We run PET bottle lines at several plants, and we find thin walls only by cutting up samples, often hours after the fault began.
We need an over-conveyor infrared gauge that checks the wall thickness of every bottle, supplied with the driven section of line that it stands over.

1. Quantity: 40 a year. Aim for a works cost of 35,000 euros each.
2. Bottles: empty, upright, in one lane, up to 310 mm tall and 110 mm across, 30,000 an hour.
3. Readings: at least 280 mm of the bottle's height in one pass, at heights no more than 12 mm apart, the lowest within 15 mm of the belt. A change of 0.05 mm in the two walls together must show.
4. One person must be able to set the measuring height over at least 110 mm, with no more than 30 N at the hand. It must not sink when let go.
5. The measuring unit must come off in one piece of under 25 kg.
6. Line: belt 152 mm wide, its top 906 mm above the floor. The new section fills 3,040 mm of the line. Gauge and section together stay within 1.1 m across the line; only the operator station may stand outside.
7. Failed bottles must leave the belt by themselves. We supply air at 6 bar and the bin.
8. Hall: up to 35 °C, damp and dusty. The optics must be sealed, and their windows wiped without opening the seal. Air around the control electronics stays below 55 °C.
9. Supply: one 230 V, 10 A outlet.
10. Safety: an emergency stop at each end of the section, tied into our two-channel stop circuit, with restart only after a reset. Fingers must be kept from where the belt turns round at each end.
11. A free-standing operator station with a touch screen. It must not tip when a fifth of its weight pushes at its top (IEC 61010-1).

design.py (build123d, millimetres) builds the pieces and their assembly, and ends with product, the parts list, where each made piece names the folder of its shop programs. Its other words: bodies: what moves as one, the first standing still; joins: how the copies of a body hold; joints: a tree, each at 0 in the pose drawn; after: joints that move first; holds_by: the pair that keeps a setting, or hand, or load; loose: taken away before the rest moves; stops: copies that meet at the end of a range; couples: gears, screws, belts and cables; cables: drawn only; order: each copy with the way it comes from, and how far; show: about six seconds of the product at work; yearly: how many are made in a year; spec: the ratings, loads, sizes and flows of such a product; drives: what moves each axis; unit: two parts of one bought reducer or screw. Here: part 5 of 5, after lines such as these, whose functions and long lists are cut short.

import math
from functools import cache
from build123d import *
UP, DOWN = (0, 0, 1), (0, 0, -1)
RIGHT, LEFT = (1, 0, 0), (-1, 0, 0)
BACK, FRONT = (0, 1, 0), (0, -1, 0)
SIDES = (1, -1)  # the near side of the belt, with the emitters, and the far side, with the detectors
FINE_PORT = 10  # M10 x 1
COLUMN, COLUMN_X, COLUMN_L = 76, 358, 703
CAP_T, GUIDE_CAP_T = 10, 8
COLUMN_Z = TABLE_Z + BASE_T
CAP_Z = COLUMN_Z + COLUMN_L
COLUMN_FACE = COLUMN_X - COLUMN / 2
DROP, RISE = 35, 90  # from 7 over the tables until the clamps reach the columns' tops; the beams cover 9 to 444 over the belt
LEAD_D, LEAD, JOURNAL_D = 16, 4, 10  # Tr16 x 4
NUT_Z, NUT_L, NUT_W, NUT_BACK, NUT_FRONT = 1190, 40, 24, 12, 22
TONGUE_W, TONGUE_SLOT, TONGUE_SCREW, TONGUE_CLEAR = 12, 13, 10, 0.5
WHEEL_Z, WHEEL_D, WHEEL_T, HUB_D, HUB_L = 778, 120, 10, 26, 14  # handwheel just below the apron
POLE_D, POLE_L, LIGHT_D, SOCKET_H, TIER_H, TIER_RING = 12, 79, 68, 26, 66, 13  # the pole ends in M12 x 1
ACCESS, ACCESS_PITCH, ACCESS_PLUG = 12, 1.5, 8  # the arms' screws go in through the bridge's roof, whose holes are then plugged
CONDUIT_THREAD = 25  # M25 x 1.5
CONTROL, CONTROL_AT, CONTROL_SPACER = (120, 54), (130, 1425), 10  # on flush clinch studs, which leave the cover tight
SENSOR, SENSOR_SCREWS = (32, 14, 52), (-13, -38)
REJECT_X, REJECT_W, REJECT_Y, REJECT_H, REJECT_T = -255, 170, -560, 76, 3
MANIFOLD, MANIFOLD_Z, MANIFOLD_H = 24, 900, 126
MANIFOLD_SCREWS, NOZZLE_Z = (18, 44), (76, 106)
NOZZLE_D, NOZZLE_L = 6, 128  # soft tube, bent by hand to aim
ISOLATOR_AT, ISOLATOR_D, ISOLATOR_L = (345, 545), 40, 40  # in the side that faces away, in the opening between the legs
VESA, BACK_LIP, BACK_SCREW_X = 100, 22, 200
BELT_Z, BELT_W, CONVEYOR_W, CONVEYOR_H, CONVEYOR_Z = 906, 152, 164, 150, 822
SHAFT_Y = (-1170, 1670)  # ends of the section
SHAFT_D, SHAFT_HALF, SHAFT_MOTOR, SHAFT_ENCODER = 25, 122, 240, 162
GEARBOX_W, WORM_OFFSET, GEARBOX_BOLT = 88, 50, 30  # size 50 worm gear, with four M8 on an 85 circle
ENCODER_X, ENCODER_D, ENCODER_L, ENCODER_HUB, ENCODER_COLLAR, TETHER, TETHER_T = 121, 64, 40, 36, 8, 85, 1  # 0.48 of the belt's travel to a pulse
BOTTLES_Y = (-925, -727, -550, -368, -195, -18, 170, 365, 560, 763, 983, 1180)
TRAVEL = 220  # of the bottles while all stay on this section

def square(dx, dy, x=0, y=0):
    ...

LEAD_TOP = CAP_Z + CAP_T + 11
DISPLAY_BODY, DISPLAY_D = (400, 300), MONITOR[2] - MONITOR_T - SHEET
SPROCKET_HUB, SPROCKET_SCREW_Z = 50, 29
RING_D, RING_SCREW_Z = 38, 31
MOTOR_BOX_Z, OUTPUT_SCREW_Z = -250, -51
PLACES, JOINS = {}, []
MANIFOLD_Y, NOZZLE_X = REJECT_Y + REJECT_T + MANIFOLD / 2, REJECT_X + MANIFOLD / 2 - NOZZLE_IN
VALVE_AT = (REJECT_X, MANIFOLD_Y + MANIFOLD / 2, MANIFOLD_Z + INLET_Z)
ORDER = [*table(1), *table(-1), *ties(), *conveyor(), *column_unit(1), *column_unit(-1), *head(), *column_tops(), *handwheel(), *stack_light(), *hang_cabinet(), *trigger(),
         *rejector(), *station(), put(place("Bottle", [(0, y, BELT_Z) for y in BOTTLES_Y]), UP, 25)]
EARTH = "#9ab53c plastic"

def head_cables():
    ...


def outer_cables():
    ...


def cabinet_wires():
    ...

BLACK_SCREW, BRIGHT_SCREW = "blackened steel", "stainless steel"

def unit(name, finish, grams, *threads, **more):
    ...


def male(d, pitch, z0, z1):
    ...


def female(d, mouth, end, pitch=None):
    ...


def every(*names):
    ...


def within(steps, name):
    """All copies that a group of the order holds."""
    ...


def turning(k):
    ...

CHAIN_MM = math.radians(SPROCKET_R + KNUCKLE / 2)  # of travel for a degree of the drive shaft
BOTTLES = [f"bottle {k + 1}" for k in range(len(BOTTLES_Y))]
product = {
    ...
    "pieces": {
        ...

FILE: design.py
        "Clamp T-nut": unit("T-slot nut M8, slot 8", "zinc steel", 9, female(8, (0, 0, 0), (0, 0, -7))),
        "Trigger T-nut": unit("T-slot nut M8 with spring ball, slot 8", "zinc steel", 9, female(8, (0, 0, 0), (0, 0, -7))),
        "Lead screw": unit("lead screw Tr16x4 with bronze block nut, ends machined", "steel", 980, male(8, 1.25, LEAD_TOP - COLUMN_Z, COLUMN_L + CAP_T - 1)),
        "Lead nut": unit("lead screw Tr16x4 with bronze block nut, ends machined", "bronze", 210, *[female(4, (-NUT_FRONT, 0, s * TONGUE_SCREW), (13 - NUT_FRONT, 0, s * TONGUE_SCREW)) for s in SIDES]),
        "Crank handle": unit("crank handle 16 x 40 with an M6 stud", "black plastic", 15, male(6, 1, 0, 1 - WHEEL_T)),
        "Light body": unit("stack light 24 V 5 W, three tiers, on a pole", "#5c524d plastic", 380, male(POLE_D, 1, 0, -POLE_D)),
        "Green lens": unit("stack light 24 V 5 W, three tiers, on a pole", "#8fd6b8 plastic", 45),
        "Amber lens": unit("stack light 24 V 5 W, three tiers, on a pole", "#f7c21a plastic", 45),
        "Red lens": unit("stack light 24 V 5 W, three tiers, on a pole", "#e0203c plastic", 45),
        "Window": unit("infrared fused silica window 324 x 14 x 2", "clear", 20, material="glass"),
        "Lens": unit("infrared plano-convex lens 6 mm, f 15", "clear", 0.1, material="glass"),
        "Focusing lens": unit("infrared plano-convex lens 6 mm, f 30", "clear", 0.1, material="glass"),
        "Arm seal": unit("O-ring 320 x 2, NBR 50 Shore A", "black rubber", 4, material="rubber NBR"),
        "Bridge seal": unit("O-ring 415 x 2, NBR 50 Shore A", "black rubber", 5, material="rubber NBR"),
        "Sealing washer": unit("bonded sealing washer M4", "zinc steel", 0.2),
        "Access plug": unit("sealing plug DIN 906 M12x1.5, pre-coated with sealant", BLACK_SCREW, 5, male(ACCESS, ACCESS_PITCH, 0, -ACCESS_PLUG)),
        "Control standoff": unit("hexagon spacer M3 x 10, tapped through", "nickel", 2, female(3, (0, 0, 0), (0, 0, CONTROL_SPACER))),
        "Tie mount": unit("cable tie mount, tapped M3", "black plastic", 1, female(3, (0, 0, 0), (0, 0, 7.5))),
        "Splitter": unit("dichroic plate 10 x 7.5 x 2, passes 2350 nm, reflects 1835 nm", "clear", 0.3, material="glass"),
        "Desiccant": unit("molecular sieve cartridge", "white plastic", 20),
        "Elbow": unit("conduit elbow M25 with O-ring and cable seal, IP68, nickel-plated brass", "nickel", 190, male(CONDUIT_THREAD, 1.5, 0, -12)),
        "Conduit fitting": unit("conduit gland M25", "black plastic", 22, male(CONDUIT_THREAD, 1.5, 0, -10)),
        "Lead gland": unit("cable gland M25 with a seal of four bores", "black plastic", 26, male(CONDUIT_THREAD, 1.5, 0, -10)),
        "Conduit nut": unit("gland lock nut M25", "nickel", 14, female(CONDUIT_THREAD, (0, 0, 0), (0, 0, 6), 1.5)),
        "Gland nut": unit("gland lock nut M16", "nickel", 6, female(16, (0, 0, 0), (0, 0, 5), 1.5)),
        "Socket nut": unit("panel lock nut M12", "nickel", 3, female(12, (0, 0, 0), (0, 0, 4), 1)),
        "Data plug": unit("M12 panel socket with O-ring and angled plug, 5 poles, IP68", "black plastic", 30, male(12, 1, 0, -10)),
        "Service socket": unit("M12 panel socket with cap", "dark grey plastic", 12, male(12, 1, 0, -10)),
        "Earth lug": unit("ring terminal M5", "brass", 4),
        "Earth washer": unit("toothed lock washer DIN 6798 M5", "zinc steel", 0.3),
        "Hang spacer": unit("spacer 20 x 6.6 x 6", "blackened steel", 13),
        "Hang washer": unit("thick washer DIN 7349 M6", BLACK_SCREW, 5),
        "Trigger stop": unit("spacer 20 x 9 x 6", "blackened steel", 12),
        "Cabinet spacer": unit("spacer 22 x 9 x 20", "zinc steel", 50),
        "Cover stop": unit("spacer 10 x 5.5 x 5", "zinc steel", 2),
        "Torque spacer": unit("spacer 20 x 9 x 43", "zinc steel", 85),
        "Torque bush": unit("torque arm bush 25 x 9 x 16, bonded between two steel sleeves", "#2a2a2a paint", 25),
        "Tether spacer": unit("spacer 12 x 5.5 x 47", "aluminium", 11),
        "Trigger sensor": unit("photoelectric sensor 24 V 1 W", "#8d857c plastic", 45, *[female(4, (0, 0, z), (0, -10, z)) for z in SENSOR_SCREWS]),
        "Valve": unit("solenoid valve 2/2, normally shut, 24 V 4 W, 8 bar", "black plastic", 110, male(FINE_PORT, 1, 0, -7)),
        "Port plug": unit("screw plug M10x1", "brass", 12, male(FINE_PORT, 1, 0, -8)),
        "Regulator": unit("air pressure regulator 8 bar, panel mounting", "brass", 260, male(12, 1, 0, -10)),
        "DIN rail": unit("top-hat rail 35 x 7.5", "zinc steel", 170),
        "Computer": unit("rail-mounted industrial computer 24 V 35 W with encoder counter and RS-485", "aluminium", 2100),
        "Relay": unit("solid-state relay 24 V, 2 A", "#d98a2b plastic", 60),
        "Safety relay": unit("safety relay 24 V, two channels, monitored reset", "#e6c229 plastic", 280),
        "Terminal strip": unit("terminal blocks, 10 ways, with fuses and earth", "grey plastic", 150),
        "Earth bar": unit("earth terminal blocks, 18 clamps", EARTH, 160),
        "Isolator": unit("lockable isolator switch, 2 poles and earth terminal, 230 V 20 A, panel mounting", "#c0281e plastic", 170, male(ISOLATOR_D, 1.5, 0, -ISOLATOR_L)),
        "Isolator nut": unit("lock nut M40", "black plastic", 10, female(ISOLATOR_D, (0, 0, 0), (0, 0, 6), 1.5)),
        "Grommet": unit("grommet 20, bore 9, groove 3", "black rubber", 2, material="rubber"),
        "Post grommet": unit("grommet 20, bore 9, groove 3", "black rubber", 2, material="rubber"),
        "Table grommet": unit("grommet 60, bore 52, groove 10", "black rubber", 18, material="rubber"),
        "Hose grommet": unit("grommet 26, bore 18, groove 10", "black rubber", 7, material="rubber"),
        "Tie sleeve": unit("spacer 16 x 11 x 63", "zinc steel", 52),
        "Cabinet sleeve": unit("spacer 14 x 9 x 63", "zinc steel", 45),
        "Breaker": unit("circuit breaker, 2 poles, 230 V 10 A", "light grey plastic", 230),
        "Mains filter": unit("mains filter 230 V 10 A", "zinc steel", 300),
        "Supply 24 V": unit("power supply 100-240 V to 24 V 120 W", "aluminium", 600),
        "Supply 5 V": unit("low-noise power supply 100-240 V to 5 V 30 W", "grey plastic", 300),
        "Inverter": unit("inverter 230 V 400 W with safe torque off and RS-485", "dark grey plastic", 900),
        "Panel computer": unit("19 inch touch panel computer 24 V 40 W", "#f1ebe4 paint", 7000, *[female(4, (x, y, DISPLAY_D), (x, y, DISPLAY_D - 10)) for x, y in square(VESA / 2, VESA / 2)]),
        "Screen": unit("19 inch touch panel computer 24 V 40 W", "#a9a6a4 plastic", 850),
        "Chain": unit("acetal slat-top chain 820, 152 wide, 38.1 pitch", "#e6d5c0 plastic", 7500),
        "Return strip": unit("clip-on J-leg wear strip, UHMW-PE", "black plastic", 190),
        "Sprocket": unit("sprocket for 820 chain, 25 teeth, bore 25", "black plastic", 800, female(6, (0, SPROCKET_HUB / 2, SPROCKET_SCREW_Z), (0, SHAFT_D / 2, SPROCKET_SCREW_Z))),
        "Key": unit("parallel key DIN 6885 A 8x7x36", "steel", 15),
        "Flange housing": unit("flange bearing unit UCFL205, thermoplastic housing", "dark grey plastic", 170),
        "Flange ring": unit("flange bearing unit UCFL205, thermoplastic housing", "steel", 170, female(6, (0, RING_D / 2, RING_SCREW_Z), (0, SHAFT_D / 2, RING_SCREW_Z))),
        "Gearmotor": unit("worm gear motor size 50, three-phase 230 V 370 W, 10:1, 21 N m, hollow shaft", "#6f8496 paint", 9200, *[female(8, (GEARBOX_W / 2, y, z), (GEARBOX_W / 2 - 13, y, z)) for y, z in square(GEARBOX_BOLT, GEARBOX_BOLT)]),
        "Gearmotor output": unit("worm gear motor size 50, three-phase 230 V 370 W, 10:1, 21 N m, hollow shaft", "steel", 500, female(6, (0, 20, OUTPUT_SCREW_Z), (0, SHAFT_D / 2, OUTPUT_SCREW_Z))),
        "Encoder": unit("incremental encoder 24 V 1 W, 1000 pulses, hollow shaft 25, with spring tether", "dark grey paint", 200),
        "Encoder hub": unit("incremental encoder 24 V 1 W, 1000 pulses, hollow shaft 25, with spring tether", "steel", 100,
                            female(4, (0, ENCODER_HUB / 2, ENCODER_COLLAR / 2), (0, SHAFT_D / 2, ENCODER_COLLAR / 2))),
        "Stop box": unit("emergency stop station 24 V, two channels, with reset button", "#e6c229 plastic", 160),
        "Stop button": unit("emergency stop station 24 V, two channels, with reset button", "#c0281e plastic", 40),
        "Bottle": unit("PET bottle 20 oz", "#8fd68f plastic", 25, material="PET", prop=True),
    },
    "bodies": {
        "frame": [],
        "head": within(ORDER, "head") + every("Tongue", "Tongue screw", "Notch screw", "Lead nut", "Pointer", "Pointer screw"),
        "height screw": every("Lead screw", "Bearing inner ring", "Bearing nut", "Handwheel", "Handwheel screw", "Crank handle"),
        "drive shaft": ["Drive shaft-1", "Gearmotor output-1", "Output screw-1", "Key-3", "Encoder hub-1", "Encoder screw-1", *turning(1)],
        "idler shaft": ["Idler shaft-1", *turning(2)],
        **{name: [copy] for name, copy in zip(BOTTLES, every("Bottle"))},
    },
    "joins": JOINS,
    "joints": [
        {"name": "height", "type": "slide", "on": "frame", "moves": "head", "at": [COLUMN_FACE, 0, NUT_Z], "axis": list(UP), "range": [-DROP, RISE], "holds_by": ["Lead nut-1", "Lead screw-1"]},
        {"name": "handwheel", "type": "hinge", "on": "frame", "moves": "height screw", "at": [COLUMN_X, 0, CAP_Z], "axis": list(UP)},
        {"name": "conveyor", "type": "hinge", "on": "frame", "moves": "drive shaft", "at": [0, SHAFT_Y[0], CONVEYOR_Z], "axis": list(RIGHT)},
        {"name": "idler", "type": "hinge", "on": "frame", "moves": "idler shaft", "at": [0, SHAFT_Y[1], CONVEYOR_Z], "axis": list(RIGHT)},
        *[{"name": name, "type": "slide", "on": "frame", "moves": name, "at": [0, y, BELT_Z], "axis": list(FRONT), "range": [0, TRAVEL], "loose": True,
           "after": dict.fromkeys(BOTTLES[:k], TRAVEL)} for k, (name, y) in enumerate(zip(BOTTLES, BOTTLES_Y))],
    ],
    "stops": [{"joint": "height", "at": end, "between": ["Tongue-1", "Drive column-1"]} for end in (-DROP, RISE)],
    "couples": [
        {"follows": "handwheel", "drive": "height", "ratio": -360 / LEAD, "between": ["Lead screw-1", "Lead nut-1"], "unit": True},  # the wheel drives the head, not the head the wheel
        {"follows": "idler", "drive": "conveyor", "between": ["Sprocket-2", "Sprocket-1"], "belt": "Chain-1"},
    ],
    "drives": [{"joint": "conveyor", "by": ["Gearmotor-1", "Gearmotor output-1"], "rated": 21, "peak": 31, "speed": 840}],  # chain and bottles ask 3 N m, and 4 while the inverter brings them to speed in two seconds
    "cables": outer_cables() + head_cables() + cabinet_wires(),
    "order": ORDER,
    "show": [{"move": {"height": RISE}, "seconds": 1.4}, {"move": {"height": 0}, "seconds": 1.4}, {"light": True, "seconds": 0.4},
             {"move": {"conveyor": round(TRAVEL / CHAIN_MM), **dict.fromkeys(BOTTLES, TRAVEL)}, "seconds": 3, "steady": True}],
    "spec": {
        "grams": 350000,
        "volts": 230,
        "watts": 700,
        "flows": [{"of": "air", "bar": 6, "in": [REJECT_X, VALVE_AT[1] + 36, VALVE_AT[2]], "out": [NOZZLE_X + NOZZLE_L - 2, MANIFOLD_Y, MANIFOLD_Z + z], "bore": 3} for z in NOZZLE_Z],
    },
}
